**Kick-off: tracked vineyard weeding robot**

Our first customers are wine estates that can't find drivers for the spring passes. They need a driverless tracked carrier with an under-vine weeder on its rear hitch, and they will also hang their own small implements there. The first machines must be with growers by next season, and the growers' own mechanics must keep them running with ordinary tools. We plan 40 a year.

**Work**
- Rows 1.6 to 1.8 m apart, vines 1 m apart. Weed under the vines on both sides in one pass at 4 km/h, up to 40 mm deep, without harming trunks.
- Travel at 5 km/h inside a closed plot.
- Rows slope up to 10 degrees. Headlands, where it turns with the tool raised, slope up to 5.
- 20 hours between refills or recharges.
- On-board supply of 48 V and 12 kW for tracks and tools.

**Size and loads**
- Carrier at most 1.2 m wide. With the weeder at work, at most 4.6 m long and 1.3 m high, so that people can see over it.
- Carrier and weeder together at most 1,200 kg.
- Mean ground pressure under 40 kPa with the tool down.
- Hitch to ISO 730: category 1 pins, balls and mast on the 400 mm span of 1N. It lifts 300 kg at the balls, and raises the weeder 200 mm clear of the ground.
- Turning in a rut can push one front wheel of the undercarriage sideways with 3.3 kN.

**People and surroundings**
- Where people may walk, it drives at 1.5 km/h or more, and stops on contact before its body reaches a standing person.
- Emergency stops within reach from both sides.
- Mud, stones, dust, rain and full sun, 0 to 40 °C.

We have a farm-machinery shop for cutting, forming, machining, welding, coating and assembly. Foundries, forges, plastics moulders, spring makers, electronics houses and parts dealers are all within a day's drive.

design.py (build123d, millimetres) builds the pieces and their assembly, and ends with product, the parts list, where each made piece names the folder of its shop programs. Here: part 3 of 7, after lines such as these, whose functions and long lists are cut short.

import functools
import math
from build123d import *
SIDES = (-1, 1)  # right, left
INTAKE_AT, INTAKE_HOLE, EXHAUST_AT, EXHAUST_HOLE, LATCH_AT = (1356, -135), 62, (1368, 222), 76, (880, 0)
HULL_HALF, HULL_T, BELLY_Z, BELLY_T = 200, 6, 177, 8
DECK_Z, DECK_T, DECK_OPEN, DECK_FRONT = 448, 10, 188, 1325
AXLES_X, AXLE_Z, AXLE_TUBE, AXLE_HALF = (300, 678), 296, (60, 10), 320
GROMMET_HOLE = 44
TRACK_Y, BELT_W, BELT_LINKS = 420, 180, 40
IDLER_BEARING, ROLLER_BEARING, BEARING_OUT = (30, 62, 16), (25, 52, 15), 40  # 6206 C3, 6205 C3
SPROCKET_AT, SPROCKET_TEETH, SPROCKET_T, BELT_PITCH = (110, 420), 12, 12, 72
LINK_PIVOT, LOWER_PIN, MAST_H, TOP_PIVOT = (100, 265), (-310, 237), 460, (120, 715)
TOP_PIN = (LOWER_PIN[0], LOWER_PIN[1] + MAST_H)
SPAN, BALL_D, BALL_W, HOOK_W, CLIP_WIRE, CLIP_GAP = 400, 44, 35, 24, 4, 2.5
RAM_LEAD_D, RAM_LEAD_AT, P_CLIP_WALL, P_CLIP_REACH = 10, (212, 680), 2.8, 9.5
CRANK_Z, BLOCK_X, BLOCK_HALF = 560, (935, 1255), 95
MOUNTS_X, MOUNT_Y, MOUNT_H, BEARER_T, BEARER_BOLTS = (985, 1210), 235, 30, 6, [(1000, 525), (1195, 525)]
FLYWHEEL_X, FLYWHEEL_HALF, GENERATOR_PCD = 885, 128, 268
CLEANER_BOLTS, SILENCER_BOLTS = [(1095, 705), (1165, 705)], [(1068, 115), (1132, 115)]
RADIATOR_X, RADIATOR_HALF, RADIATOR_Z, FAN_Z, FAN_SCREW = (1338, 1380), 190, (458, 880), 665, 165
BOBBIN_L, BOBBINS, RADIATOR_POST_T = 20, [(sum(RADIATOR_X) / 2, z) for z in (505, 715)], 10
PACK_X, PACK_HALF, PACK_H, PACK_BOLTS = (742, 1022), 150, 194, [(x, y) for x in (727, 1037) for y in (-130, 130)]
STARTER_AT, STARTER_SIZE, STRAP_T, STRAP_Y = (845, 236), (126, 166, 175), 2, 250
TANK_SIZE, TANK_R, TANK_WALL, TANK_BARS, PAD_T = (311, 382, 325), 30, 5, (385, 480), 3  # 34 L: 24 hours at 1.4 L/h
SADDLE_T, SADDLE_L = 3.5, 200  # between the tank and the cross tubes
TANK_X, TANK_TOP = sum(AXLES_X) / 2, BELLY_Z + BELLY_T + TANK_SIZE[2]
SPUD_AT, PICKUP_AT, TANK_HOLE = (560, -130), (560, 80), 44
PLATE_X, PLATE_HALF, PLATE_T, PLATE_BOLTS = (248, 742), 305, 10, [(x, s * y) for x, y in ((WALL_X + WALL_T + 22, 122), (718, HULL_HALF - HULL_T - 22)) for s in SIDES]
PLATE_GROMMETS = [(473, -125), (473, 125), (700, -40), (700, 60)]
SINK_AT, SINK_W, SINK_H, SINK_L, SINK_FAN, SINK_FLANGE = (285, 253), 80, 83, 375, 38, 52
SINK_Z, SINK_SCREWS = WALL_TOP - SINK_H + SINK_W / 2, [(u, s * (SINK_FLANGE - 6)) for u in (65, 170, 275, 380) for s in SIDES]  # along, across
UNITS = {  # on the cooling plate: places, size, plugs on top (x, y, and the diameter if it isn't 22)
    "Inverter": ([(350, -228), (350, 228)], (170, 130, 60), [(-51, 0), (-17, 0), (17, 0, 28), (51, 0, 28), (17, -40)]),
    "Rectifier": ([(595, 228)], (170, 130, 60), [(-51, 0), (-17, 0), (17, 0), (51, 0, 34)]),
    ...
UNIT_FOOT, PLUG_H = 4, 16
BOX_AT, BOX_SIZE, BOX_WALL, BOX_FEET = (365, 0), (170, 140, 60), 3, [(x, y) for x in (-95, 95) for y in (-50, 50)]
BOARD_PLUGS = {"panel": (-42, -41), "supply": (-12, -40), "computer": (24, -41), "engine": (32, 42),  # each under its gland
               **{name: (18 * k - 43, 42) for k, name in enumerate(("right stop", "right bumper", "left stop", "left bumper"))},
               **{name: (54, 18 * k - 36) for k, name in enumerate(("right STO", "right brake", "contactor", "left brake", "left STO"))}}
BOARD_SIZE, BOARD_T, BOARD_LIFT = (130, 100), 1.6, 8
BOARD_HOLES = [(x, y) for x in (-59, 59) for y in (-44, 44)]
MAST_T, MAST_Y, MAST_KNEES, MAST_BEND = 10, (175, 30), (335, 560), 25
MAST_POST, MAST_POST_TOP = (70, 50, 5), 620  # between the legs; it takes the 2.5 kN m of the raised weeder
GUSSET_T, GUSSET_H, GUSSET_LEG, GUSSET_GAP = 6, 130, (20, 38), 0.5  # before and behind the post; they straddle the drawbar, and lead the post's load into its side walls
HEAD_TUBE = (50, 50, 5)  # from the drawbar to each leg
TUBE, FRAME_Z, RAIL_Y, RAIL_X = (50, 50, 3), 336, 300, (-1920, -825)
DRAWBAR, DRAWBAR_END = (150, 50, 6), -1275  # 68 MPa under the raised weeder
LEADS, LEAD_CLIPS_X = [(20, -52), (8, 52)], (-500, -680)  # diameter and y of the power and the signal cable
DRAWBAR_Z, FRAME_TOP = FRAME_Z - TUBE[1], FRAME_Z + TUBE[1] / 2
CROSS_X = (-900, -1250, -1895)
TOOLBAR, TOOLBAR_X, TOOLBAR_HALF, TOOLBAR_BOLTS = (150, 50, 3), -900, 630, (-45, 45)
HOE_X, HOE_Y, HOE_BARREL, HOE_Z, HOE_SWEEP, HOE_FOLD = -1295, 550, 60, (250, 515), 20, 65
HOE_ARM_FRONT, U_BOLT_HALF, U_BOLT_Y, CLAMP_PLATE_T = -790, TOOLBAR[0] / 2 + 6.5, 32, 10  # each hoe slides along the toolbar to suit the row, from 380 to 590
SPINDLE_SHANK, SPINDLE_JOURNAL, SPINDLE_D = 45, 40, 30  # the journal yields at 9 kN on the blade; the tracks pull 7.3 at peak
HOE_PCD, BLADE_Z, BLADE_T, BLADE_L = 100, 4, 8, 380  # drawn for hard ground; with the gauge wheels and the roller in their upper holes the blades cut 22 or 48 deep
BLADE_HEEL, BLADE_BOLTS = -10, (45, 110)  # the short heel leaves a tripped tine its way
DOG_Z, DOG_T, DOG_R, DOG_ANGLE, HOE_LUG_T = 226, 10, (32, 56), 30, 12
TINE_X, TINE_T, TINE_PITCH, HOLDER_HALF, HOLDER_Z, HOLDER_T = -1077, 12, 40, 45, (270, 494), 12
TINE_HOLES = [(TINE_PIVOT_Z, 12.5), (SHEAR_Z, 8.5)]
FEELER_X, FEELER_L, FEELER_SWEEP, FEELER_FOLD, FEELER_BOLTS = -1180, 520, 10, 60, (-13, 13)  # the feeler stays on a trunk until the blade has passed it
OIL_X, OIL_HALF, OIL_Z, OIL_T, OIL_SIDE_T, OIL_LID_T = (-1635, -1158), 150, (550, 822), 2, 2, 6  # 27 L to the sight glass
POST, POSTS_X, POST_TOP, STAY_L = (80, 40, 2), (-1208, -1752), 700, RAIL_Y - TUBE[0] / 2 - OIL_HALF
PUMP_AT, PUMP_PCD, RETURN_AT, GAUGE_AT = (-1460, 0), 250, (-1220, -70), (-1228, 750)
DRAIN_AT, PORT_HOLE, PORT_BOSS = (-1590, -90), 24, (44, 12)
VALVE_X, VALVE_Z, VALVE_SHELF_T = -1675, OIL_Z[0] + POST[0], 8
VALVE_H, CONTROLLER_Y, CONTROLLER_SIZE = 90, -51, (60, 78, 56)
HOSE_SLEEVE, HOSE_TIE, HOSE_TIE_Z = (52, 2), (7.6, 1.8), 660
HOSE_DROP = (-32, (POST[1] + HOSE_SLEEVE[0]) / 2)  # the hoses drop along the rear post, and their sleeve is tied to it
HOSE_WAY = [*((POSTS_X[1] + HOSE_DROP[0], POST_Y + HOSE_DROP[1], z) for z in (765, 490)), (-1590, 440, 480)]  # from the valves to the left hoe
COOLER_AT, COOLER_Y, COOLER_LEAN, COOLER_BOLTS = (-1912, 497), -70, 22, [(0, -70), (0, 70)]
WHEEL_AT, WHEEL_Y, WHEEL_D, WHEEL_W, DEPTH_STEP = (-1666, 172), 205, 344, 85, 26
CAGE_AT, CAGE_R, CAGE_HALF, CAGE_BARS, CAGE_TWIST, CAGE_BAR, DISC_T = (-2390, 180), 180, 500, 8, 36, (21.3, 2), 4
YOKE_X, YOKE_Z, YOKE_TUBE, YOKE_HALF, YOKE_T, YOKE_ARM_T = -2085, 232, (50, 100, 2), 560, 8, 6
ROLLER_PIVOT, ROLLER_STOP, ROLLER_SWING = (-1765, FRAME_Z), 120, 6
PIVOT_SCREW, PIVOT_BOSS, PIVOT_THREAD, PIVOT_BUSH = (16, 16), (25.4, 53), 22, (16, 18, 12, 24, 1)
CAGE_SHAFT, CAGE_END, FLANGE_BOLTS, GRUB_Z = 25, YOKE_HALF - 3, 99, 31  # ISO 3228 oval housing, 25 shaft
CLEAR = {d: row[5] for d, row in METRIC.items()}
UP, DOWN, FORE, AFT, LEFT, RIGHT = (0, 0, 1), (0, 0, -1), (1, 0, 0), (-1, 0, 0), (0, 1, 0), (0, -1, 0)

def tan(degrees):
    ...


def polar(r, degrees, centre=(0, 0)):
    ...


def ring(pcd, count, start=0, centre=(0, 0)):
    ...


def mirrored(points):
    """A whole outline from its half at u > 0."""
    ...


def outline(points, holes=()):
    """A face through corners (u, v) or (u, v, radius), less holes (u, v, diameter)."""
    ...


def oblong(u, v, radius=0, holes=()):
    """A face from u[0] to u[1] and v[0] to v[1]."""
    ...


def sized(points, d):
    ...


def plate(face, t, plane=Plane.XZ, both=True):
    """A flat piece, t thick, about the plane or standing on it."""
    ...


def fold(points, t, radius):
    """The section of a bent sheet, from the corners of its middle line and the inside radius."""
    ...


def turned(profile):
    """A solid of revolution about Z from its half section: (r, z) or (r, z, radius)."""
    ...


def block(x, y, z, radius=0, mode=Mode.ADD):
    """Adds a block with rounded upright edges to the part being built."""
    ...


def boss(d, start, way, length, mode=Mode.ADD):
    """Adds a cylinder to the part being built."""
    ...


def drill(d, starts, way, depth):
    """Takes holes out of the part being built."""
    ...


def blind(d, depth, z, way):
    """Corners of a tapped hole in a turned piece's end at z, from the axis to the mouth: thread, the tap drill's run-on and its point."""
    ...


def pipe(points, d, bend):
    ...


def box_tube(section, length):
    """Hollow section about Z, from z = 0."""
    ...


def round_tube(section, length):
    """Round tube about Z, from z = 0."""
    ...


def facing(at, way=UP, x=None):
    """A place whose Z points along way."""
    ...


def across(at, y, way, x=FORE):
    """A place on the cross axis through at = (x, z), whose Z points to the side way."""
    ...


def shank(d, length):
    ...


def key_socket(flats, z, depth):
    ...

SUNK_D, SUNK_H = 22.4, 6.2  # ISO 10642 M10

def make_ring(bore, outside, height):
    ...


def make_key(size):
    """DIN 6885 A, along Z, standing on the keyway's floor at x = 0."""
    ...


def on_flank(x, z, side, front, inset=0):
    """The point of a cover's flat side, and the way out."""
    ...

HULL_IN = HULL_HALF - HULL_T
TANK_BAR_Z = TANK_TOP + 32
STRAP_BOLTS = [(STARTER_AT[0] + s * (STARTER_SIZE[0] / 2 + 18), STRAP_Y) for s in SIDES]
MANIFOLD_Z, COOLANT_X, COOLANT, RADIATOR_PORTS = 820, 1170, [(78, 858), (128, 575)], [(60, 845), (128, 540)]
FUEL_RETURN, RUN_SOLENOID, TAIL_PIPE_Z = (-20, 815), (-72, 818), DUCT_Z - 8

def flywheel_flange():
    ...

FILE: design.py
def make_generator():
    """Along Z from the flywheel housing's face; X points up."""
    fins = [p for z in range(24, 96, 12) for p in ((120, z), (112, z + 1), (112, z + 6), (120, z + 7))]
    with BuildPart() as generator:
        add(turned([(0, -5), (109.9, -5), (109.9, 0), (120, 0), *fins, (120, 108, 8), (0, 108)]))
        extrude(flywheel_flange().rotate(Axis.Z, 90), 12, dir=UP)
        block((105, 150), (-40, 40), (25, 95), 6)
        boss(34, (150, 0, 60), FORE, 14)
        drill(CLEAR[8], [(x, y, 0) for x, y in ring(GENERATOR_PCD, 4, 45)], UP, 12)
    return generator.part


BEARER_X, BEARER_Z = sum(MOUNTS_X) / 2, DECK_Z + MOUNT_H


def make_engine_bearer():
    """About its own middle in X."""
    t, half = BEARER_T, (MOUNTS_X[1] - MOUNTS_X[0]) / 2
    plan = mirrored([(half + 30, 0), (half + 30, MOUNT_Y + 30, 25), (half - 30, MOUNT_Y + 30, 25), (half - 50, 150, 20)])
    with BuildPart() as bearer:
        extrude(Plane.YZ * fold([(BLOCK_HALF + t / 2, 548), (BLOCK_HALF + t / 2, BEARER_Z + t / 2), (MOUNT_Y + 40, BEARER_Z + t / 2)], t, 10), 200, both=True)
        extrude(outline(plan, [(s * half, MOUNT_Y, CLEAR[10]) for s in SIDES]), 600, dir=UP, mode=Mode.INTERSECT)
        drill(CLEAR[10], [(x - BEARER_X, BLOCK_HALF, z) for x, z in BEARER_BOLTS], LEFT, t)
    return bearer.part


def make_engine_mount():
    with BuildPart() as mount:
        add(turned([(0, 0), (25, 0), (25, 3), (23, MOUNT_H / 2, 20), (25, MOUNT_H - 3), (25, MOUNT_H), (5, MOUNT_H), (5, MOUNT_H - 12), (0, MOUNT_H - 12)]))
        shank(10, 16)
    return mount.part


def make_air_cleaner():
    y, z = -200, 805
    with BuildPart() as cleaner:
        boss(110, (1010, y, z), FORE, 245)
        fillet(cleaner.edges().filter_by(GeomType.CIRCLE), 12)
        boss(118, (1200, y, z), FORE, 14)
        add(pipe([(1015, y, z), (915, y, z), (915, -105, 800), (960, -105, 800)], 34, 36))
        add(pipe([(1225, y, z), (1250, -175, 900), (*INTAKE_AT, 900), (*INTAKE_AT, 962)], 44, 40))
        block((1080, 1180), (-BLOCK_HALF - 5, -BLOCK_HALF), (690, 750))
        extrude(Plane.YZ.offset(1120) * outline([(-BLOCK_HALF - 5, 700), (-BLOCK_HALF - 5, 750), (-165, 790), (-205, 760)]), 20, dir=FORE)
        drill(CLEAR[8], [(x, -BLOCK_HALF, z) for x, z in CLEANER_BOLTS], RIGHT, 5)
    return cleaner.part


def make_silencer():
    """The lagged tail pipe blows into the hood's duct, and draws cool air in round its jet; rain drains from its elbow."""
    y, z, x = 205, 780, sum(b[0] for b in SILENCER_BOLTS) / 2
    port = SILENCER_BOLTS[0][1]
    with BuildPart() as silencer:
        boss(116, (1000, y, z), FORE, 270)
        fillet(silencer.edges().filter_by(GeomType.CIRCLE), 14)
        add(pipe([(x, port, MANIFOLD_Z + 4), (x, port, 885), (x, y, 885), (x, y, z + 30)], 34, 35))
        boss(36, (*EXHAUST_AT, TAIL_PIPE_Z), DOWN, 30)
        add(pipe([(1260, EXHAUST_AT[1], z), (*EXHAUST_AT, z), (*EXHAUST_AT, TAIL_PIPE_Z - 17)], 46, 50))
        boss(10, (1300, EXHAUST_AT[1], z), DOWN, 35)
        drill(33, [(*EXHAUST_AT, TAIL_PIPE_Z)], DOWN, 80)
        block((x - 45, x + 45), (port - 22, port + 22), (MANIFOLD_Z, MANIFOLD_Z + 8), 12)
        drill(CLEAR[8], [(a, b, MANIFOLD_Z) for a, b in SILENCER_BOLTS], UP, 8)
    return silencer.part


FAN_SCREWS = [(a * FAN_SCREW, FAN_Z + b * FAN_SCREW) for a in SIDES for b in SIDES]


def make_radiator():
    (back, front), half, top = RADIATOR_X, RADIATOR_HALF, RADIATOR_Z[1]
    with BuildPart() as radiator:
        block(RADIATOR_X, (-half, half), RADIATOR_Z, 5)
        with Locations(*[(back, 0, z) for z in range(570, 820, 12)]):
            Box(8, 350, 6, mode=Mode.SUBTRACT)  # fins
        boss(44, (BOBBINS[0][0], 120, top), UP, 16)  # cap
        for y, z in RADIATOR_PORTS:
            boss(30, (back, y, z), AFT, 20)
        drill(6, [(front, y, z) for y, z in FAN_SCREWS], AFT, 14)
        for s in SIDES:
            drill(8, [(x, s * half, z) for x, z in BOBBINS], (0, -s, 0), 14)
    return radiator.part


def make_radiator_mount():
    with BuildPart() as mount:
        add(turned([(0, 0), (15, 0), (15, BOBBIN_L), (4, BOBBIN_L), (4, BOBBIN_L - 8), (0, BOBBIN_L - 8)]))
        shank(8, 12)
    return mount.part


def make_radiator_post():
    x, top = BOBBINS[1]
    return plate(outline([(x - 54, DECK_Z), (x + 15, DECK_Z), (x + 15, top + 20, 12), (x - 15, top + 20, 12)], sized(BOBBINS, CLEAR[8])), RADIATOR_POST_T)


def make_fan_shroud():
    """Along Z from the radiator's front face; Y is up."""
    with BuildPart() as shroud:
        add(turned([(152, 0), (156, 0), (156, 36), (152, 36)]))
        with Locations(*[Location((0, 0, 34), (0, 0, a)) for a in (0, 60, 120)]):
            Box(306, 10, 4)
        add(turned([(0, 6), (4, 6), (4, 24), (45, 24), (45, 40), (0, 40)]))
        for r in range(54, 150, 11):  # finger guard
            extrude(Plane.XY.offset(32) * Face(Wire.make_circle(r + 2), [Wire.make_circle(r)]), 4, dir=UP)
        for a in (45, 135, 225, 315):
            extrude(oblong((153, FAN_SCREW * math.sqrt(2) + 12), (-14, 14), 6, [(FAN_SCREW * math.sqrt(2), 0, CLEAR[6])]).rotate(Axis.Z, a), 4, dir=UP)
        boss(14, (0, 154, 18), LEFT, 14)
    return shroud.part


def make_fan_impeller():
    with BuildPart() as impeller:
        add(turned([(0, 3), (48, 3), (48, 23.8), (4.05, 23.8), (4.05, 5.8), (0, 5.8)]))
        with PolarLocations(92, 7):
            with Locations(Location((0, 0, 13.5), (20, 0, 0))):
                Box(104, 50, 2.5)
    return impeller.part


def make_fuel_tank():
    with BuildPart() as tank:
        for inset, mode in ((0, Mode.ADD), (TANK_WALL, Mode.SUBTRACT)):
            add(tank_body(inset), mode=mode)
        drill(TANK_HOLE, [(x - TANK_X, y, TANK_SIZE[2]) for x, y in (SPUD_AT, PICKUP_AT)], DOWN, 10)
    return tank.part


TANK_BEAD = (27, 16, 11)  # x, radius, height of its centre above the wall


def tank_body(inset):
    l, w, h = TANK_SIZE
    with BuildPart() as body:
        with Locations((0, 0, h / 2)):
            Box(l - 2 * inset, w - 2 * inset, h - 2 * inset)
        fillet(body.edges(), TANK_R - inset)
        for plane, width in ((Plane.XZ, l), (Plane.YZ.offset(TANK_BEAD[0]), w)):  # two beads keep the walls flat
            plane = plane.shift_origin(plane.origin + (0, 0, h / 2))
            with BuildSketch(plane, mode=Mode.PRIVATE) as belt:
                RectangleRounded(width + 2 * TANK_BEAD[2], h + 2 * TANK_BEAD[2], TANK_R + TANK_BEAD[2])
            path = belt.sketch.wire()
            add(Solid.sweep(Face(Wire.make_circle(TANK_BEAD[1] + inset, Plane(path @ 0, z_dir=path % 0))), path), mode=Mode.SUBTRACT)
    return body.part


def make_tank_bar():
    """Pressed down on its pad, then tightened in its slots."""
    t, y = 3, HULL_IN - 1.5
    with BuildPart() as bar:
        extrude(Plane.YZ * fold(mirrored([(y, 52), (y, PAD_T + t / 2)]), t, 4), 20, both=True)
        with BuildSketch(Plane.XZ):
            with Locations((0, TANK_BAR_Z - TANK_TOP)):
                SlotCenterToCenter(10, CLEAR[6], rotation=90)
        extrude(amount=HULL_IN, both=True, mode=Mode.SUBTRACT)
    return bar.part


def make_tank_pad():
    return plate(oblong((-20, 20), (-120, 120), 4), PAD_T, Plane.XY, False)


def make_tank_saddle():
    """About the cross tube; X points to the tank."""
    with BuildPart() as saddle:
        add(make_ring(AXLE_TUBE[0], AXLE_TUBE[0] + 2 * SADDLE_T, SADDLE_L))
        split(bisect_by=Plane.YZ)
    return saddle.part


def make_tank_fitting(spout, dip):
    """Pushed into the tank's top with its rubber sleeve."""
    r = TANK_HOLE / 2
    return turned([(spout / 2 - 2, -dip), (spout / 2, -dip), (spout / 2, -12), (r, -12), (r, 0), (r + 6, 0), (r + 6, 5), (spout / 2, 5), (spout / 2, 25), (spout / 2 - 2, 25)])


PICKUP_PORTS = [(0, -18), (0, 18)]  # return, level sender


def make_fuel_pickup():
    with BuildPart() as pickup:
        add(make_tank_fitting(14, TANK_SIZE[2] - 15))
        for x, y in PICKUP_PORTS:
            boss(10, (x, y, 5), UP, 20)
    return pickup.part


def wall_foot():
    """Adds a flange for two M5 screws; Z is the way out from the bulkhead, Y is up."""
    extrude(oblong((-47, 47), (-12, 12), 8, [(s * 38, 0, CLEAR[5]) for s in SIDES]), 4, dir=UP)


def make_filler_neck():
    with BuildPart() as neck:
        wall_foot()
        boss(54, (0, 0, 0), UP, 4)
        add(pipe([(0, 0, -20), (0, 0, 62), (0, 62, 62)], 40, 35))
        boss(62, (0, 62, 62), LEFT, 24)
    return neck.part


def make_canister(d, height):
    with BuildPart() as canister:
        boss(d, (0, -height + 25, d / 2 + 4), LEFT, height)
        fillet(canister.edges().filter_by(GeomType.CIRCLE), 8)
        boss(22, (0, 25, d / 2 + 4), LEFT, 14)
        boss(14, (0, 5, d), UP, 20)
        wall_foot()
        block((-14, 14), (-12, 12), (0, 14))
    return canister.part


# ---------------------------------------------------------------- Electrics

PACK_TOP = BELLY_Z + PACK_H
PACK_PLUGS = [(757, y) for y in (-110, -70, 90)]


def make_battery_pack():
    z = BELLY_Z
    with BuildPart() as pack:
        block(PACK_X, (-PACK_HALF, PACK_HALF), (z, PACK_TOP), 10)
        block((PACK_X[0] - 2, PACK_X[1] + 2), (-PACK_HALF - 2, PACK_HALF + 2), (PACK_TOP - 22, PACK_TOP - 16), 12)
        block((PACK_X[0] - 28, PACK_X[1] + 28), (-PACK_HALF, PACK_HALF), (z, z + 4), 6)
        for x, y in PACK_PLUGS:
            boss(22, (x, y, PACK_TOP), UP, PLUG_H)
        drill(CLEAR[8], [(x, y, z) for x, y in PACK_BOLTS], UP, 4)
    return pack.part


def make_starter_battery():
    l, w, h = STARTER_SIZE
    with BuildPart() as battery:
        block((-l / 2, l / 2), (-w / 2, w / 2), (0, h), 6)
        fillet(battery.edges().group_by(Axis.Z)[0], 2)
        for y in (-62, 62):
            boss(16, (40, y, h), UP, PLUG_H)
    return battery.part


POLE_FUSE_STUD = -36


def make_pole_fuse():
    """About its pole, from the battery's top."""
    with BuildPart() as fuse:
        block((POLE_FUSE_STUD - 14, 14), (-14, 14), (0, PLUG_H), 6)
        drill(15.94, [(0, 0, 0)], UP, PLUG_H)
    return fuse.part

def make_battery_tray():
    t, (l, w, _) = STRAP_T, STARTER_SIZE
    with BuildPart() as tray:
        extrude(Plane.YZ * fold(mirrored([(w / 2 + 0.3 + t / 2, 24), (w / 2 + 0.3 + t / 2, t / 2)]), t, 2), l / 2 + 30, both=True)
        block((l / 2 + 2, l), (-w, DECK_OPEN - STARTER_AT[1]), (0, 30), 4, Mode.SUBTRACT)  # room for the bumper's flag at the end of its stroke
        drill(CLEAR[6], [(x - STARTER_AT[0], y - STARTER_AT[1], 0) for x, y in STRAP_BOLTS], UP, t)
    return tray.part


STRAP_W, STRAP_BEND = 30, 2
STRAP_PATH = mirrored([(STARTER_SIZE[0] / 2 + out, z + STRAP_T / 2) for out, z in ((29, 0), (3, 0), (3, STARTER_SIZE[2]))])


def make_battery_strap():
    with BuildPart() as strap:
        extrude(Plane.XZ * fold(STRAP_PATH, STRAP_T, STRAP_BEND), STRAP_W / 2, both=True)
        drill(CLEAR[6], [(a - STARTER_AT[0], 0, 0) for a, _ in STRAP_BOLTS], UP, STRAP_T)
    return strap.part


def unit_holes(size):
    """Four screws on a wide unit, two on a narrow one."""
    l, w, _ = size
    return [(a * (l / 2 - 7), b) for a in SIDES for b in ((12 - w / 2, w / 2 - 12) if w > 100 else (0,))]


UNIT_SCREWS = [(x + u, y + v) for places, size, _ in UNITS.values() for x, y in places for u, v in unit_holes(size)] + [(BOX_AT[0] + u, BOX_AT[1] + v) for u, v in BOX_FEET]


def make_unit(name):
    """A sealed unit on a base flange, with keyed sockets on top."""
    _, size, plugs = UNITS[name]
    l, w, h = size
    with BuildPart() as unit:
        block((15 - l / 2, l / 2 - 15), (-w / 2, w / 2), (0, h), 8)
        chamfer(unit.edges().group_by(Axis.Z)[-1], 3)
        block((-l / 2, l / 2), (-w / 2, w / 2), (0, UNIT_FOOT), 6)
        for x, y, d in ((*plug, 22)[:3] for plug in plugs):
            boss(d, (x, y, h), UP, PLUG_H)
            block((x - 2, x + 2), (y, y + d / 2 + 2), (h, h + PLUG_H))
        drill(CLEAR[5], [(x, y, 0) for x, y in unit_holes(size)], UP, UNIT_FOOT)
    return unit.part


SINK_HOLES = [(SINK_AT[0] + u, s * SINK_AT[1] + v) for s in SIDES for u, v in SINK_SCREWS]


def make_cooling_plate():
    holes = sized(PLATE_BOLTS, CLEAR[6]) + sized(PLATE_GROMMETS, GROMMET_HOLE) + sized(UNIT_SCREWS + SINK_HOLES, 5)
    return plate(oblong(PLATE_X, (-PLATE_HALF, PLATE_HALF), 15, holes), PLATE_T, Plane.XY, False)


def make_heat_sink():
    """Along Z from the fan's inlet; Y is up."""
    half, top = SINK_W / 2, SINK_H - SINK_W / 2
    section = outline(mirrored([(half, -half), (half, top - UNIT_FOOT), (SINK_FLANGE, top - UNIT_FOOT), (SINK_FLANGE, top)]))
    with BuildPart() as sink:
        extrude(Plane.XY.offset(SINK_FAN) * section, SINK_L, dir=UP)
        with Locations((0, -3, SINK_FAN + SINK_L / 2)):
            with GridLocations(7, 0, 11, 1):
                Box(5, 68, SINK_L, mode=Mode.SUBTRACT)
        extrude(oblong((-half, half), (-half, half), 4, [(0, 0, SINK_W - 4)]), SINK_FAN, dir=UP)
        with Locations(*[Location((0, 0, SINK_FAN - 4), (0, 0, a)) for a in (45, 135)]):
            Box(SINK_W, 4, 4)
        add(turned([(0, 8), (2, 8), (2, 26), (15, 26), (15, SINK_FAN - 2), (0, SINK_FAN - 2)]))
        boss(10, (0, 1 - half, 20), RIGHT, 9)
        drill(CLEAR[5], [(v, top, u) for u, v in SINK_SCREWS], RIGHT, UNIT_FOOT)
    return sink.part


def make_sink_fan():
    with BuildPart() as impeller:
        add(turned([(0, 5), (16, 5), (16, 25.8), (2.05, 25.8), (2.05, 7.8), (0, 7.8)]))
        with PolarLocations(25, 7):
            with Locations(Location((0, 0, 15.5), (50, 0, 0))):
                Box(23, 20, 1.5)
    return impeller.part


LID_SCREWS = [(a * (BOX_SIZE[0] / 2 - 7), b * (BOX_SIZE[1] / 2 - 7)) for a in SIDES for b in SIDES]


def make_control_box():
    (l, w, h), t = BOX_SIZE, BOX_WALL
    with BuildPart() as box:
        block((-l / 2, l / 2), (-w / 2, w / 2), (0, h), 7)
        block((-l / 2 - 18, l / 2 + 18), (-60, 60), (0, UNIT_FOOT), 6)
        block((t - l / 2, l / 2 - t), (t - w / 2, w / 2 - t), (t, h), 4, Mode.SUBTRACT)
        for x, y in LID_SCREWS:
            boss(12, (x, y, t), UP, h - t)
        for x, y in BOARD_HOLES:
            boss(7, (x, y, t), UP, BOARD_LIFT)
        drill(4, [(x, y, h) for x, y in LID_SCREWS], DOWN, 12)
        drill(3, [(x, y, t) for x, y in BOARD_HOLES], UP, BOARD_LIFT)
        drill(CLEAR[5], [(x, y, 0) for x, y in BOX_FEET], UP, UNIT_FOOT)
    return box.part


def make_control_lid():
    l, w, _ = BOX_SIZE
    with BuildPart() as lid:
        block((-l / 2, l / 2), (-w / 2, w / 2), (0, 4), 7)
        for x, y in BOARD_PLUGS.values():
            boss(16, (x, y, 4), UP, PLUG_H)
        drill(9, [(x, y, 0) for x, y in BOARD_PLUGS.values()], UP, 4 + PLUG_H)
        drill(CLEAR[4], [(x, y, 0) for x, y in LID_SCREWS], UP, 4)
    return lid.part


def make_safety_board():
    l, w = BOARD_SIZE
    return plate(oblong((-l / 2, l / 2), (-w / 2, w / 2), 0, sized(BOARD_HOLES, 3.2)), BOARD_T, Plane.XY, False)


# ---------------------------------------------------------------- Weeder

MAST_IN = MAST_Y[0] - MAST_T / 2
HEAD_X = LOWER_PIN[0]
RAIL_IN = RAIL_Y - TUBE[0] / 2
TOOLBAR_TOP = FRAME_TOP + TOOLBAR[1]
HOE_ARM_END = HOE_X + 15  # as sawn; it is then coped to the barrel
CLAMP_BOLTS = [TOOLBAR_X + s * (TOOLBAR[0] / 2 + 34) for s in SIDES]


def make_mast_leg():
    """About its pins' line in X."""
    low, top = LOWER_PIN[1] - 36, TOP_PIN[1] + 45
    path = [(MAST_Y[0], low), (MAST_Y[0], MAST_KNEES[0]), (MAST_Y[1], MAST_KNEES[1]), (MAST_Y[1], top)]
    with BuildPart() as leg:
        extrude(Plane.YZ * fold(path, MAST_T, MAST_BEND), 32, both=True)
        extrude(Plane.XZ * oblong((-32, 32), (low, top), 28, [(0, LOWER_PIN[1], 22.4), (0, TOP_PIN[1], 19.3)]), 250, both=True, mode=Mode.INTERSECT)
    return leg.part


CONE_L = SPAN / 2 - MAST_Y[0] - MAST_T / 2


def make_guide_cone():
    """From the mast's leg to the ball; it leads a hook that comes up to 20 aside onto the ball."""
    return turned([(11.25, 0), (29, 0), (29, 3), (13.5, CONE_L), (11.25, CONE_L)])


def drilled_tube(section, length, holes):
    """holes: (z, diameter, way), right through."""
    with BuildPart() as tube:
        add(box_tube(section, length))
        for z, d, way in holes:
            drill(d, [Vector(0, 0, z) - Vector(way) * 80], way, 160)
    return tube.part


DRAWBAR_L, HEAD_TUBE_L, MAST_POST_L = HEAD_X + 45 - DRAWBAR_END, MAST_IN - DRAWBAR[0] / 2, MAST_POST_TOP - DRAWBAR_Z - DRAWBAR[1] / 2
CLIP_SCREWS = [(x, y - math.copysign(d / 2 + P_CLIP_REACH, y)) for d, y in LEADS for x in LEAD_CLIPS_X]
SLEEVE, SLEEVE_HOLE, FEELER_SLEEVE, FEELER_HOLE = (21.3, 3.6), 21.5, (17.2, 4), 17.5  # welded in, so that bolts don't crush the tubes
DRAWBAR_HOLES = [(x - DRAWBAR_END, SLEEVE_HOLE, LEFT) for x in CLAMP_BOLTS]
PIVOT_SCREWS, PIVOT_Y = [ROLLER_PIVOT, polar(ROLLER_STOP, 180, ROLLER_PIVOT)], RAIL_IN + PIVOT_BOSS[1]
RAIL_HOLES = [*((TOOLBAR_X + u - RAIL_X[0], SLEEVE_HOLE, LEFT) for u in TOOLBAR_BOLTS), *((x - RAIL_X[0], PIVOT_BOSS[0] + 0.1, FORE) for x, _ in PIVOT_SCREWS)]
HOE_ARM_HOLES = [(FEELER_X + u - HOE_ARM_END, FEELER_HOLE, LEFT) for u in FEELER_BOLTS]
TOOLBAR_HOLES = [(u, TOOLBAR_HALF + s * RAIL_Y) for s in SIDES for u in TOOLBAR_BOLTS]


def make_head_tube():
    return box_tube(HEAD_TUBE, HEAD_TUBE_L)


def make_mast_post():
    return box_tube(MAST_POST, MAST_POST_L)


def make_mast_gusset():
    """It sits on the drawbar's top, at z = 0."""
    inner, outer, foot = DRAWBAR[0] / 2 + GUSSET_GAP, DRAWBAR[0] / 2 + GUSSET_LEG[0], -GUSSET_LEG[1]
    return plate(outline(mirrored([(inner, 0, 10), (inner, foot), (outer, foot, 10), (outer, 0, 20), (MAST_POST[1] / 2 - 6, GUSSET_H, 6)])), GUSSET_T, Plane.YZ)


def make_drawbar():
    with BuildPart() as bar:
        add(drilled_tube(DRAWBAR, DRAWBAR_L, DRAWBAR_HOLES))
        drill(6, [(y, DRAWBAR[1] / 2, x - DRAWBAR_END) for x, y in CLIP_SCREWS], RIGHT, DRAWBAR[2])
    return bar.part


def make_cross_member():
    return box_tube(TUBE, 2 * RAIL_IN)


def make_frame_rail():
    return drilled_tube(TUBE, RAIL_X[1] - RAIL_X[0], RAIL_HOLES)


def make_tank_post():
    return box_tube(POST, POST_TOP - FRAME_TOP)


def make_tank_stay():
    return box_tube(POST, STAY_L)


def make_yoke_tube():
    return box_tube(YOKE_TUBE, 2 * YOKE_HALF)


def make_hoe_arm():
    with BuildPart() as arm:
        add(drilled_tube(TUBE, HOE_ARM_FRONT - HOE_ARM_END, HOE_ARM_HOLES))
        drill(HOE_BARREL, [(0, -TUBE[1] / 2, HOE_X - HOE_ARM_END)], LEFT, TUBE[1])
    return arm.part


U_BOLT_L, U_BOLT_LEGS = 130, [(a * U_BOLT_HALF, b * U_BOLT_Y) for b in SIDES for a in SIDES]


def make_u_bolt():
    """It lies on the toolbar's top, at z = 0."""
    return pipe([(-U_BOLT_HALF, 0, -U_BOLT_L), (-U_BOLT_HALF, 0, 6), (U_BOLT_HALF, 0, 6), (U_BOLT_HALF, 0, -U_BOLT_L)], 12, 12)


def make_clamp_plate():
    return plate(oblong((-100, 100), (-50, 50), 12, sized(U_BOLT_LEGS, CLEAR[12])), CLAMP_PLATE_T, Plane.XY, False)


def make_toolbar():
    with BuildPart() as bar:
        add(box_tube(TOOLBAR, 2 * TOOLBAR_HALF))
        drill(SLEEVE_HOLE, [(u, -40, z) for u, z in TOOLBAR_HOLES], LEFT, 80)
    return bar.part


def make_frame_sleeve():
    return round_tube(SLEEVE, TUBE[1])


def make_toolbar_sleeve():
    return round_tube(SLEEVE, TOOLBAR[1])


def make_feeler_sleeve():
    return round_tube(FEELER_SLEEVE, TUBE[1])


def make_toolbar_clamp():
    t, x, foot = 5, TOOLBAR[0] / 2 + 5, FRAME_Z - TUBE[1] / 2
    with BuildPart() as clamp:
        extrude(Plane.XZ * fold(mirrored([(x + 45, foot + t / 2), (x, foot + t / 2), (x, TOOLBAR_TOP + t / 2)]), t, 6), 35, both=True)
        drill(CLEAR[12], [(a - TOOLBAR_X, 0, foot) for a in CLAMP_BOLTS], UP, t)
    return clamp.part


BARREL_BORE, BUSH_SEAT, FLANGE_D, FLANGE_T = 42, (44, 30), 120, 11  # the seats are bored, and barrel and flange faced, after welding


def barrel_profile(bore_stock=0, face_stock=0):
    (low, top), r, bore, seat, depth = HOE_Z, HOE_BARREL / 2, BARREL_BORE / 2, BUSH_SEAT[0] / 2, BUSH_SEAT[1]
    return [(seat + 0.5, low), (r - 1, low), (r, low + 1), (r, top - FLANGE_T), (r - 3, top - FLANGE_T), (r - 3, top - 1), (r - 4 - face_stock, top + face_stock), (seat + 0.5 + face_stock, top + face_stock),
            (seat - bore_stock, top - 0.5 - bore_stock), (seat - bore_stock, top - depth), (bore, top - depth), (bore, low + depth), (seat - bore_stock, low + depth), (seat - bore_stock, low + 0.5 + bore_stock)]


def make_hoe_barrel():
    return turned(barrel_profile())


def flange_blank(t):
    return make_ring(HOE_BARREL - 5.7, FLANGE_D, t)


def make_barrel_flange():
    with BuildPart() as flange:
        add(flange_blank(FLANGE_T))
        drill(8, [(x, y, 0) for x, y in ring(HOE_PCD, 4, 45)], UP, FLANGE_T)
    return flange.part


def make_hoe_lug():
    """X points away from the barrel's axis."""
    r, low, inner, outer = HOE_BARREL / 2, HOE_Z[0], DOG_R[0] + 2, DOG_R[1]
    return plate(outline([(r, low + 50), (r, low + 2), (inner, low - 2), (inner, DOG_Z - 2), (outer, DOG_Z - 2, 4), (outer, low + 12, 20), (r + 8, low + 50, 4)]), HOE_LUG_T)


def make_hoe_dog():
    """Along the blade; either flank lies flat on the lug."""
    apex = (HOE_LUG_T / 2 / math.sin(math.radians(DOG_ANGLE)), 0)
    with BuildSketch() as face:
        add(outline([apex, *(polar(DOG_R[1], s * DOG_ANGLE, apex) for s in SIDES)]))
        Circle(DOG_R[1], mode=Mode.INTERSECT)
        Circle(DOG_R[0])
        Circle(SPINDLE_SHANK / 2 + 0.15, mode=Mode.SUBTRACT)
    return plate(face.sketch, DOG_T, Plane.XY, False)


SPINDLE_KEY, SPINDLE_KEY_Z, SPINDLE_FLOOR, FOOT_Z, FOOT_T = (8, 7, 32), HOE_Z[1] + 30, SPINDLE_D / 2 - 4, BLADE_Z + BLADE_T, 15


def spindle_profile():
    shank, r, tip, low, clip, top = SPINDLE_SHANK / 2, SPINDLE_JOURNAL / 2 - 0.02, SPINDLE_D / 2 - 0.02, FOOT_Z + FOOT_T, HOE_Z[1] + 2.2, HOE_Z[1] + 50
    return [(0, low), (shank, low), (shank, HOE_Z[0] - 2.2), (r, HOE_Z[0] - 2.2), (r, clip), (18.75, clip), (18.75, clip + 1.85), (r, clip + 1.85), (r, clip + 5), (r - 1, clip + 6), (tip, clip + 6),
            (tip, top - 1), (tip - 1, top), (0, top)]


def make_hoe_spindle():
    with BuildPart() as spindle:
        add(turned(spindle_profile()))
        with Locations((SPINDLE_FLOOR, 0, SPINDLE_KEY_Z)):
            add(make_key(SPINDLE_KEY), mode=Mode.SUBTRACT)
    return spindle.part


def make_hoe_foot():
    return plate(oblong((-28, BLADE_BOLTS[1] + 20), (-28, 28), 14, [(x, 0, CLEAR[10]) for x in BLADE_BOLTS]), FOOT_T, Plane.XY, False)


BLADE_HALF, BLADE_LAND, BLADE_BEVEL = 35, 0.5, 25


def blade_blank():
    return plate(oblong((BLADE_HEEL, BLADE_L), (-BLADE_HALF, BLADE_HALF)), BLADE_T, Plane.XY, False)


def make_hoe_blade():
    """Both long edges are bevelled, so one blade serves either side."""
    run = (BLADE_T - BLADE_LAND) / tan(BLADE_BEVEL)
    with BuildPart() as blade:
        add(blade_blank())
        with Locations(*[Location((x, 0, 0), (180, 0, 0)) for x in BLADE_BOLTS]):
            CounterSinkHole(CLEAR[10] / 2, SUNK_D / 2, counter_sink_angle=90)
        for s in SIDES:
            extrude(Plane.YZ * outline([(s * BLADE_HALF, BLADE_LAND), (s * BLADE_HALF, BLADE_T), (s * (BLADE_HALF - run), BLADE_T)]), 500, both=True, mode=Mode.SUBTRACT)
    return blade.part


SWING_PLUG = (-50, 0, 122)


def make_swing_case():
    """On the barrel's flange, with the angle sensor on top; the ports look to -X."""
    with BuildPart() as case:
        add(turned([(27, 0), (60, 0), (60, 12), (40, 14), (40, 70), (43, 70), (43, 112, 5), (30, 112), (30, 132, 5), (0, 132), (0, 60), (22.1, 60), (22.1, 8.8), (20.5, 8.8), (20.5, 6), (27, 6)]))
        block((-78, -35), (-24, 24), (60, 108), 6)
        for y in (-12, 12):
            boss(18, (-78, y, 80), AFT, 14)
        boss(12, SWING_PLUG, FORE, 25)
        drill(CLEAR[8], [(x, y, 0) for x, y in ring(HOE_PCD, 4, 45)], UP, 14)
        drill(19, [(x, y, 12) for x, y in ring(HOE_PCD, 4, 45)], UP, 4)
    return case.part


def make_hose_sleeve():
    """Flat in XY about the hoses' bend; one leg runs along X."""
    top, corner, end = map(Vector, HOSE_WAY)
    with BuildPart() as sleeve:
        with BuildLine() as path:
            FilletPolyline((210, 0), (0, 0), polar(170, (top - corner).get_angle(end - corner)), radius=50)
        with BuildSketch(Plane((210, 0, 0), z_dir=AFT)):
            Circle(HOSE_SLEEVE[0] / 2)
            Circle(HOSE_SLEEVE[0] / 2 - HOSE_SLEEVE[1], mode=Mode.SUBTRACT)
        sweep(path=path.line)
    return sleeve.part


def make_hose_tie():
    """Drawn tight round the post and the sleeve."""
    with BuildSketch() as bundle:
        RectangleRounded(*POST[:2], 2 * POST[2])
        with Locations(HOSE_DROP):
            Circle(HOSE_SLEEVE[0] / 2)
        make_hull()
    with BuildPart() as tie:
        extrude(offset(bundle.sketch, HOSE_TIE[1], mode=Mode.PRIVATE) - bundle.sketch, HOSE_TIE[0] / 2, both=True)
        block((POST[0] / 2, POST[0] / 2 + 8), (-6, 6), (-6, 6))
    return tie.part


def make_swing_shaft():
    with BuildPart() as shaft:
        add(turned([(SPINDLE_D / 2, 9), (22, 9), (22, 59.8), (0, 59.8), (0, 52), (SPINDLE_D / 2, 52)]))
        block((0, SPINDLE_D / 2 + 3.3), (-4, 4), (9, 52), mode=Mode.SUBTRACT)
    return shaft.part


def make_tine():
    """Drawn in its highest setting; its two rows of holes let it down by 80."""
    corners = [(-35, 610, 6), (-35, 155, 120), (-5, 60, 60), (85, 10, 3), (35, 95, 60), (35, 610, 6)]
    return plate(outline(corners, [(0, z + k * TINE_PITCH, d) for z, d in TINE_HOLES for k in range(3)]), TINE_T)


def make_tine_holder():
    return plate(oblong((-HOLDER_HALF, HOLDER_HALF), HOLDER_Z, 10, [(0, z, d) for z, d in TINE_HOLES]), HOLDER_T)


def make_feeler():
    """Hangs under the arm."""
    with BuildPart() as feeler:
        block((-24, 24), (-20, 20), (-75, 0), 5)
        boss(12, (-24, 0, -30), AFT, 12)
        add(turned([(0, -75), (6.05, -75), (6.05, -50.1), (10.1, -50.1), (10.1, -39.9), (0, -39.9)]), mode=Mode.SUBTRACT)
        drill(8, [(u, 0, 0) for u in FEELER_BOLTS], DOWN, 22)
    return feeler.part


def make_feeler_rod():
    """On its sprung shaft; it points along X."""
    with BuildPart() as rod:
        add(turned([(0, -115), (13, -115), (13, -75.2), (6, -75.2), (6, -50), (10, -50), (10, -40), (0, -40)]))
        boss(8, (0, 0, -102), FORE, FEELER_L)
    return rod.part


def make_oil_trough():
    t, (a, b) = OIL_T, OIL_X
    with BuildPart() as trough:
        path = [(a + t / 2, OIL_Z[1]), (a + t / 2, OIL_Z[0] + t / 2), (b - t / 2, OIL_Z[0] + t / 2), (b - t / 2, OIL_Z[1])]
        extrude(Plane.XZ * fold(path, t, 4), OIL_HALF - OIL_SIDE_T, both=True)
        drill(PORT_HOLE, [(*DRAIN_AT, OIL_Z[0])], UP, t)
    return trough.part


def make_port_boss():
    return make_ring(20, *PORT_BOSS)


def make_drain_plug():
    with BuildPart() as plug:
        add(turned([(0, -14), (10, -14), (10, 0), (12.5, 0), (12.5, 4), (0, 4)]))
        key_socket(10, 4, 7.5)
    return plug.part


def make_oil_side(gauge):
    (a, b), (low, top) = OIL_X, OIL_Z
    return plate(outline([(a - 2, top), (a - 2, low - 2, 8), (b + 2, low - 2, 8), (b + 2, top)], [(*GAUGE_AT, PORT_HOLE)] if gauge else []), OIL_SIDE_T)


def make_right_oil_side():
    return make_oil_side(True)


def make_left_oil_side():
    return make_oil_side(False)


PUMP_PORT, RETURN_PORT = (-210, -40, 150), (30, -70, 60)
PUMP_BOLTS, RETURN_BOLTS = ring(PUMP_PCD, 4, 45, PUMP_AT), ring(110, 2, 90, RETURN_AT)


def make_oil_lid():
    holes = [(*PUMP_AT, 150), (*RETURN_AT, 66), *sized(PUMP_BOLTS + RETURN_BOLTS, 8)]
    return plate(oblong((OIL_X[0] - 2, OIL_X[1] + 2), (-OIL_HALF, OIL_HALF), 4, holes), OIL_LID_T, Plane.XY, False)


def make_pump_housing():
    with BuildPart() as pump:
        add(turned([(0, -230), (16, -230), (16, -130), (50, -130), (50, -20), (74.5, -20), (74.5, 0), (140, 0), (140, 12), (112, 14), (100, 95), (0, 95)]))
        drill(CLEAR[8], [(x, y, 0) for x, y in ring(PUMP_PCD, 4, 45)], UP, 14)
        drill(20, [(x, y, 12) for x, y in ring(PUMP_PCD, 4, 45)], UP, 4)
        add(pipe([(-85, -40, 50), (-140, -40, 50), (-140, -40, 150), PUMP_PORT], 22, 22))
    return pump.part


def make_pump_motor():
    with BuildPart() as motor:
        add(turned([(0, 95), (112, 95), (112, 104), (106, 104), (106, 158), (112, 158), (112, 170, 3), (60, 170), (60, 176), (0, 176)]))
        with PolarLocations(108, 12):
            with Locations((0, 0, 131)):
                Box(8, 10, 54)
        boss(28, (-35, 98, 120), LEFT, 32)
        boss(14, (-66, 78, 120), LEFT, 32)  # enable plug
    return motor.part


def make_return_filter():
    with BuildPart() as body:
        add(turned([(0, -150), (32, -150), (32, 0), (43, 0), (43, 112), (0, 112)]))
        block((-16, 16), (-68, 68), (0, 8), 12)
        add(pipe([(0, 0, 60), (85, 0, 60), (85, -70, 60), RETURN_PORT], 22, 22))
        drill(CLEAR[8], [(x, y, 0) for x, y in ring(110, 2, 90)], UP, 8)
    return body.part


def make_breather():
    return turned([(0, 112), (44, 112), (44, 165, 12), (0, 165)])


def make_sight_glass():
    return turned([(0, -10), (10, -10), (10, 0), (22, 0), (22, 8), (13, 10), (13, 7), (0, 7)])


VALVE_BOLTS, VALVE_PORTS = [(VALVE_X, s * 105) for s in SIDES], [(k - 2.5) * 26 for k in range(6)]


def make_valve_shelf():
    return plate(oblong((VALVE_X - 32, VALVE_X + 32), (-RAIL_IN - POST[1] + 8, RAIL_IN + POST[1] - 8), 4, sized(VALVE_BOLTS, 8)), VALVE_SHELF_T, Plane.XY, False)


CONTROLLER_SCREWS, CONTROLLER_PLUGS = [(0, s * (CONTROLLER_SIZE[1] / 2 - 7)) for s in SIDES], [(x, y) for x in (-17, 17) for y in (-27, -9, 9, 27)]


def make_valve_block():
    """Its work ports have shock valves, so that a blade that strikes a stone folds back while its spool is shut."""
    with BuildPart() as valve:
        block((-30, 30), (-120, 120), (0, 10), 6)
        block((-30, 30), (-90, 90), (10, VALVE_H), 3)
        for y in (17, 63):
            block((-22, 22), (y - 22, y + 22), (VALVE_H, 150), 8)  # solenoids
        for y in VALVE_PORTS:
            boss(22, (-30, y, 50), AFT, 18)
        boss(14, (0, 17, 150), UP, 10)  # the solenoids' plug
        drill(CLEAR[8], [(0, y, 0) for _, y in VALVE_BOLTS], UP, 10)
        drill(5, [(x, CONTROLLER_Y + y, VALVE_H) for x, y in CONTROLLER_SCREWS], DOWN, 14)
    return valve.part


def make_weeder_controller():
    l, w, h = CONTROLLER_SIZE
    with BuildPart() as controller:
        block((-l / 2, l / 2), (-w / 2, w / 2), (0, h), 6)
        for x, y in CONTROLLER_PLUGS:
            boss(14, (x, y, h), UP, 12)
        drill(CLEAR[5], [(x, y, 0) for x, y in CONTROLLER_SCREWS], UP, h)
    return controller.part


COOLER = Plane((COOLER_AT[0], COOLER_Y, COOLER_AT[1]), x_dir=(1, 0, -tan(COOLER_LEAN)), z_dir=RIGHT)
COOLER_HOLES = [(p.X, p.Z) for p in map(COOLER.from_local_coords, COOLER_BOLTS)]


def make_cooler_bracket():
    x, (low, top) = CROSS_X[2], COOLER_HOLES
    corners = [(x + 16, FRAME_TOP), (top[0] + 28, top[1] + 22, 18), (top[0] - 18, top[1] + 22, 18), (low[0] - 26, low[1] - 10, 20), (x - 16, FRAME_TOP)]
    return plate(outline(corners, sized(COOLER_HOLES, CLEAR[8])), 8)


def make_oil_cooler():
    with BuildPart() as cooler:
        block((-20, 45), (-125, 125), (0, 200), 8)
        block((-85, -20), (-100, 110), (10, 190), 14)
        with Locations(*[(45, y, 100) for y in range(-100, 101, 10)]):
            Box(6, 5, 170, mode=Mode.SUBTRACT)
        for z in (50, 150):
            boss(24, (12, 125, z), LEFT, 18)
        boss(14, (-52, 110, 100), LEFT, 12)  # fan plug
        drill(8, [(x, y, 0) for x, y in COOLER_BOLTS], UP, 18)
    return cooler.part


WHEEL_HUB, LEG_Y, LEG_T, WHEEL_PLAY, WHEEL_WASHER = 80, 150, 12, 0.2, (25, 72, 5)
WHEEL_SEAT = WHEEL_Y - WHEEL_HUB / 2 - LEG_Y
WHEEL_COLLAR, WHEEL_GROOVE = (50, 10), (23.9, 1.3)  # the groove is DIN 471 for a 25 shaft
WHEEL_CLIP_Z = WHEEL_SEAT + WHEEL_HUB + WHEEL_WASHER[2] + 2 * WHEEL_PLAY


def make_wheel_leg():
    """Reaches forward from the last cross member, inboard of the wheel; its three holes set the working depth."""
    (x, z), front, under = WHEEL_AT, CROSS_X[2] + TUBE[0] / 2, FRAME_Z - TUBE[1] / 2
    corners = [(front, FRAME_TOP - 8), (front, under), (front - 42, under), (front - 42, under - 30, 15), (x - 20, z - 26, 22), (x + 26, z - 26, 22), (x + 26, z + 72, 22)]
    return plate(outline(corners, [(x, z + k * DEPTH_STEP, CLEAR[12]) for k in range(3)]), LEG_T)


def make_wheel_axle():
    """Along Z, outboard, from the leg. The bolt draws its collar onto the leg, and its shoulder meets the bearing's inner ring."""
    collar, t, shoulder, seat, r, floor = WHEEL_COLLAR[0] / 2, WHEEL_COLLAR[1], 16.5, WHEEL_SEAT - WHEEL_PLAY, 12.48, WHEEL_GROOVE[0] / 2
    a, b = WHEEL_CLIP_Z, WHEEL_CLIP_Z + WHEEL_GROOVE[1]
    return turned([*blind(12, 26, 0, -1), (collar - 0.5, 0), (collar, 0.5), (collar, t - 1), (collar - 1, t), (shoulder, t), (shoulder, seat), (r, seat),
                   (r, a), (floor, a), (floor, b), (r, b), (r, b + 4), (r - 1, b + 5), (0, b + 5)])


def make_tyre():
    r, w = WHEEL_D / 2, WHEEL_W / 2
    return turned([(100, 12 - w), (135, -w - 3, 30), (r, 4 - w, 24), (r, w - 4, 24), (135, w + 3, 30), (100, w - 12)])


def make_rim():
    half = [(12.5, WHEEL_HUB / 2), (30, WHEEL_HUB / 2), (30, 22), (46, 20), (50, 6), (90, 8), (96, 33), (106, 37.5), (107, 33.5), (100, 30.5)]
    return turned([*half, *((a, -z) for a, z in reversed(half))])


def make_pivot_boss():
    """Welded through the rail, and then tapped; its outer end is at z = 0."""
    r, length = PIVOT_BOSS[0] / 2, PIVOT_BOSS[1]
    return turned([(0, -length), (r, -length), (r, 0), *blind(12, PIVOT_THREAD, 0, 1)[::-1]])


def make_roller_arm():
    """Its stay laps over the yoke's tube."""
    back, deck, front, (x, z) = YOKE_X + YOKE_TUBE[0] / 2, YOKE_Z + YOKE_TUBE[1] / 2, ROLLER_PIVOT[0] + 22, PIVOT_SCREWS[1]
    corners = [(front, FRAME_TOP, 15), (front, 195, 20), (back, 195), (back, deck), (back - 38, deck), (back - 38, deck + 18, 8), (x - 20, z + 34, 40), (x + 25, z + 34, 40)]
    with BuildSketch() as face:
        add(outline(corners, [(*ROLLER_PIVOT, PIVOT_BUSH[1])]))
        add(outline([(front - 90, 250, 10), (front - 90, 300, 10), (back + 15, 290, 10), (back + 15, 250, 10)]), mode=Mode.SUBTRACT)
        with BuildLine(mode=Mode.PRIVATE):
            swing = CenterArc(ROLLER_PIVOT, ROLLER_STOP, 180 - ROLLER_SWING, 2 * ROLLER_SWING)
        SlotArc(swing, PIVOT_SCREW[0] + 0.4, mode=Mode.SUBTRACT)
    return plate(face.sketch, YOKE_T)


CAGE_BOLTS = [(CAGE_AT[0] + s * FLANGE_BOLTS / 2, CAGE_AT[1]) for s in SIDES]


def make_yoke_arm():
    front, x = YOKE_X + YOKE_TUBE[0] / 2 + 6, CAGE_AT[0] - 75
    corners = [(front, YOKE_Z - 56, 6), (front, YOKE_Z + 56, 6), (x, CAGE_AT[1] + 42, 12), (x, CAGE_AT[1] - 46, 12)]
    return plate(outline(corners, [(u, z + k * DEPTH_STEP, CLEAR[12]) for u, z in CAGE_BOLTS for k in range(2)]), YOKE_ARM_T)


def make_cage_disc():
    with BuildPart() as disc:
        with BuildSketch():
            Circle(CAGE_R)
            with PolarLocations(CAGE_R + 22, 12):
                Circle(44, mode=Mode.SUBTRACT)
            with PolarLocations(82, 4, 45):
                RectangleRounded(40, 52, 14, mode=Mode.SUBTRACT)
            Circle(CAGE_SHAFT / 2 + 0.15, mode=Mode.SUBTRACT)
        extrude(amount=DISC_T / 2, both=True)
    return disc.part


BAR_R, BAR_SPAN = 138, CAGE_HALF - DISC_T
BAR_CHORD = 2 * BAR_R * math.sin(math.radians(CAGE_TWIST / 2))
BAR_L, BAR_SKEW = math.hypot(BAR_SPAN, BAR_CHORD), math.degrees(math.atan2(BAR_CHORD, BAR_SPAN))


def make_cage_bar():
    with BuildPart() as bar:
        with Locations((0, 0, -10)):
            add(round_tube(CAGE_BAR, BAR_L + 20))
        for z, keep in ((0, Keep.TOP), (BAR_L, Keep.BOTTOM)):
            split(bisect_by=Plane((0, 0, z), z_dir=(-tan(BAR_SKEW), 0, 1)), keep=keep)
    return bar.part


def make_cage_shaft():
    with BuildPart() as shaft:
        boss(CAGE_SHAFT, (0, 0, -CAGE_END), UP, 2 * CAGE_END)
    return shaft.part


def make_flange_housing():
    with BuildPart() as housing:
        extrude(outline(mirrored([(18, -34, 20), (65, -12, 12), (65, 12, 12), (18, 34, 20)]), [(s * FLANGE_BOLTS / 2, 0, 16) for s in SIDES]), 14, dir=UP)
        boss(66, (0, 0, 0), UP, 27)
        drill(34.1, [(0, 0, 0)], UP, 30)
    return housing.part


def make_flange_insert():
    with BuildPart() as insert:
        add(turned([(12.5, 1.7), (17, 1.7), (17, 35.8), (12.5, 35.8)]))
        drill(6, [(0, 0, GRUB_Z)], FORE, 20)
    return insert.part


def make_grub_screw():
    with BuildPart() as screw:
        shank(6, 6)
        key_socket(3, 0, 2.5)
    return screw.part


# ---------------------------------------------------------------- Where the copies stand; right side first


def on_track(at, outs=(0,), way=1, x=FORE):
    """Places on a cross axis of both tracks; Z points outboard, or inboard if way is -1."""
    return [across(at, s * (TRACK_Y + out), s * way, x) for s in SIDES for out in outs]


def both_faces(points, out, way=1):
    """Places on both faces of both tracks; Z points away from the track's middle, or toward it."""
    return [across(at, s * (TRACK_Y + f * out), s * f * way) for s in SIDES for at in points for f in SIDES]


def shifted(outs=(0,), x=0, z=0):
    return [Pos(x, s * (TRACK_Y + out), z) for s in SIDES for out in outs]


def on_drive(out=0, points=((0, 0),), way=UP):
    return [axis * facing((*p, out), way) for axis in on_track(SPROCKET_AT, x=UP) for p in points]


def on_wheels(points, z=0, way=UP):
    return [across(at, s * TRACK_Y, s) * facing((0, 0, z), way) for s in SIDES for at in points]


def bearings(points, size):
    return [across(at, s * TRACK_Y, s) * Pos(0, 0, z) for s in SIDES for at in points for z in (-BEARING_OUT, BEARING_OUT - size[2])]


def upright(points, z, way=UP):
    return [facing((x, y, z), way) for x, y in points]


def lengthwise(x, y, z):
    """For a tube that runs forward, lying on its width."""
    return facing((x, y, z), FORE, LEFT)


def flank(x, z, side, front, inset):
    point, out = on_flank(x, z, side, front)
    return facing(point - out * inset, out, Vector(out.Y, -out.X, 0) * side * (1 if x < 500 or front else -1))

def on_hoes(z=0, points=((0, 0),), way=UP, swept=True):
    return [Location((HOE_X, s * HOE_Y, 0), (0, 0, s * (90 + HOE_SWEEP) * swept)) * facing((*p, z), way) for s in SIDES for p in points]


def hose_sleeve(side):
    top, corner, end = (Vector(x, side * y, z) for x, y, z in HOSE_WAY)
    return facing(corner, (top - corner).cross(end - corner), top - corner)


def cage_bar(side, k):
    turn = 360 * k / CAGE_BARS + 22.5
    (x0, z0), (x1, z1) = polar(BAR_R, turn, CAGE_AT), polar(BAR_R, turn + CAGE_TWIST, CAGE_AT)
    start, along = Vector(x0, side * DISC_T / 2, z0), Vector(x1 - x0, side * BAR_SPAN, z1 - z0).normalized()
    chord = Vector(x1 - x0, 0, z1 - z0)
    return facing(start, along, chord - along * chord.dot(along))
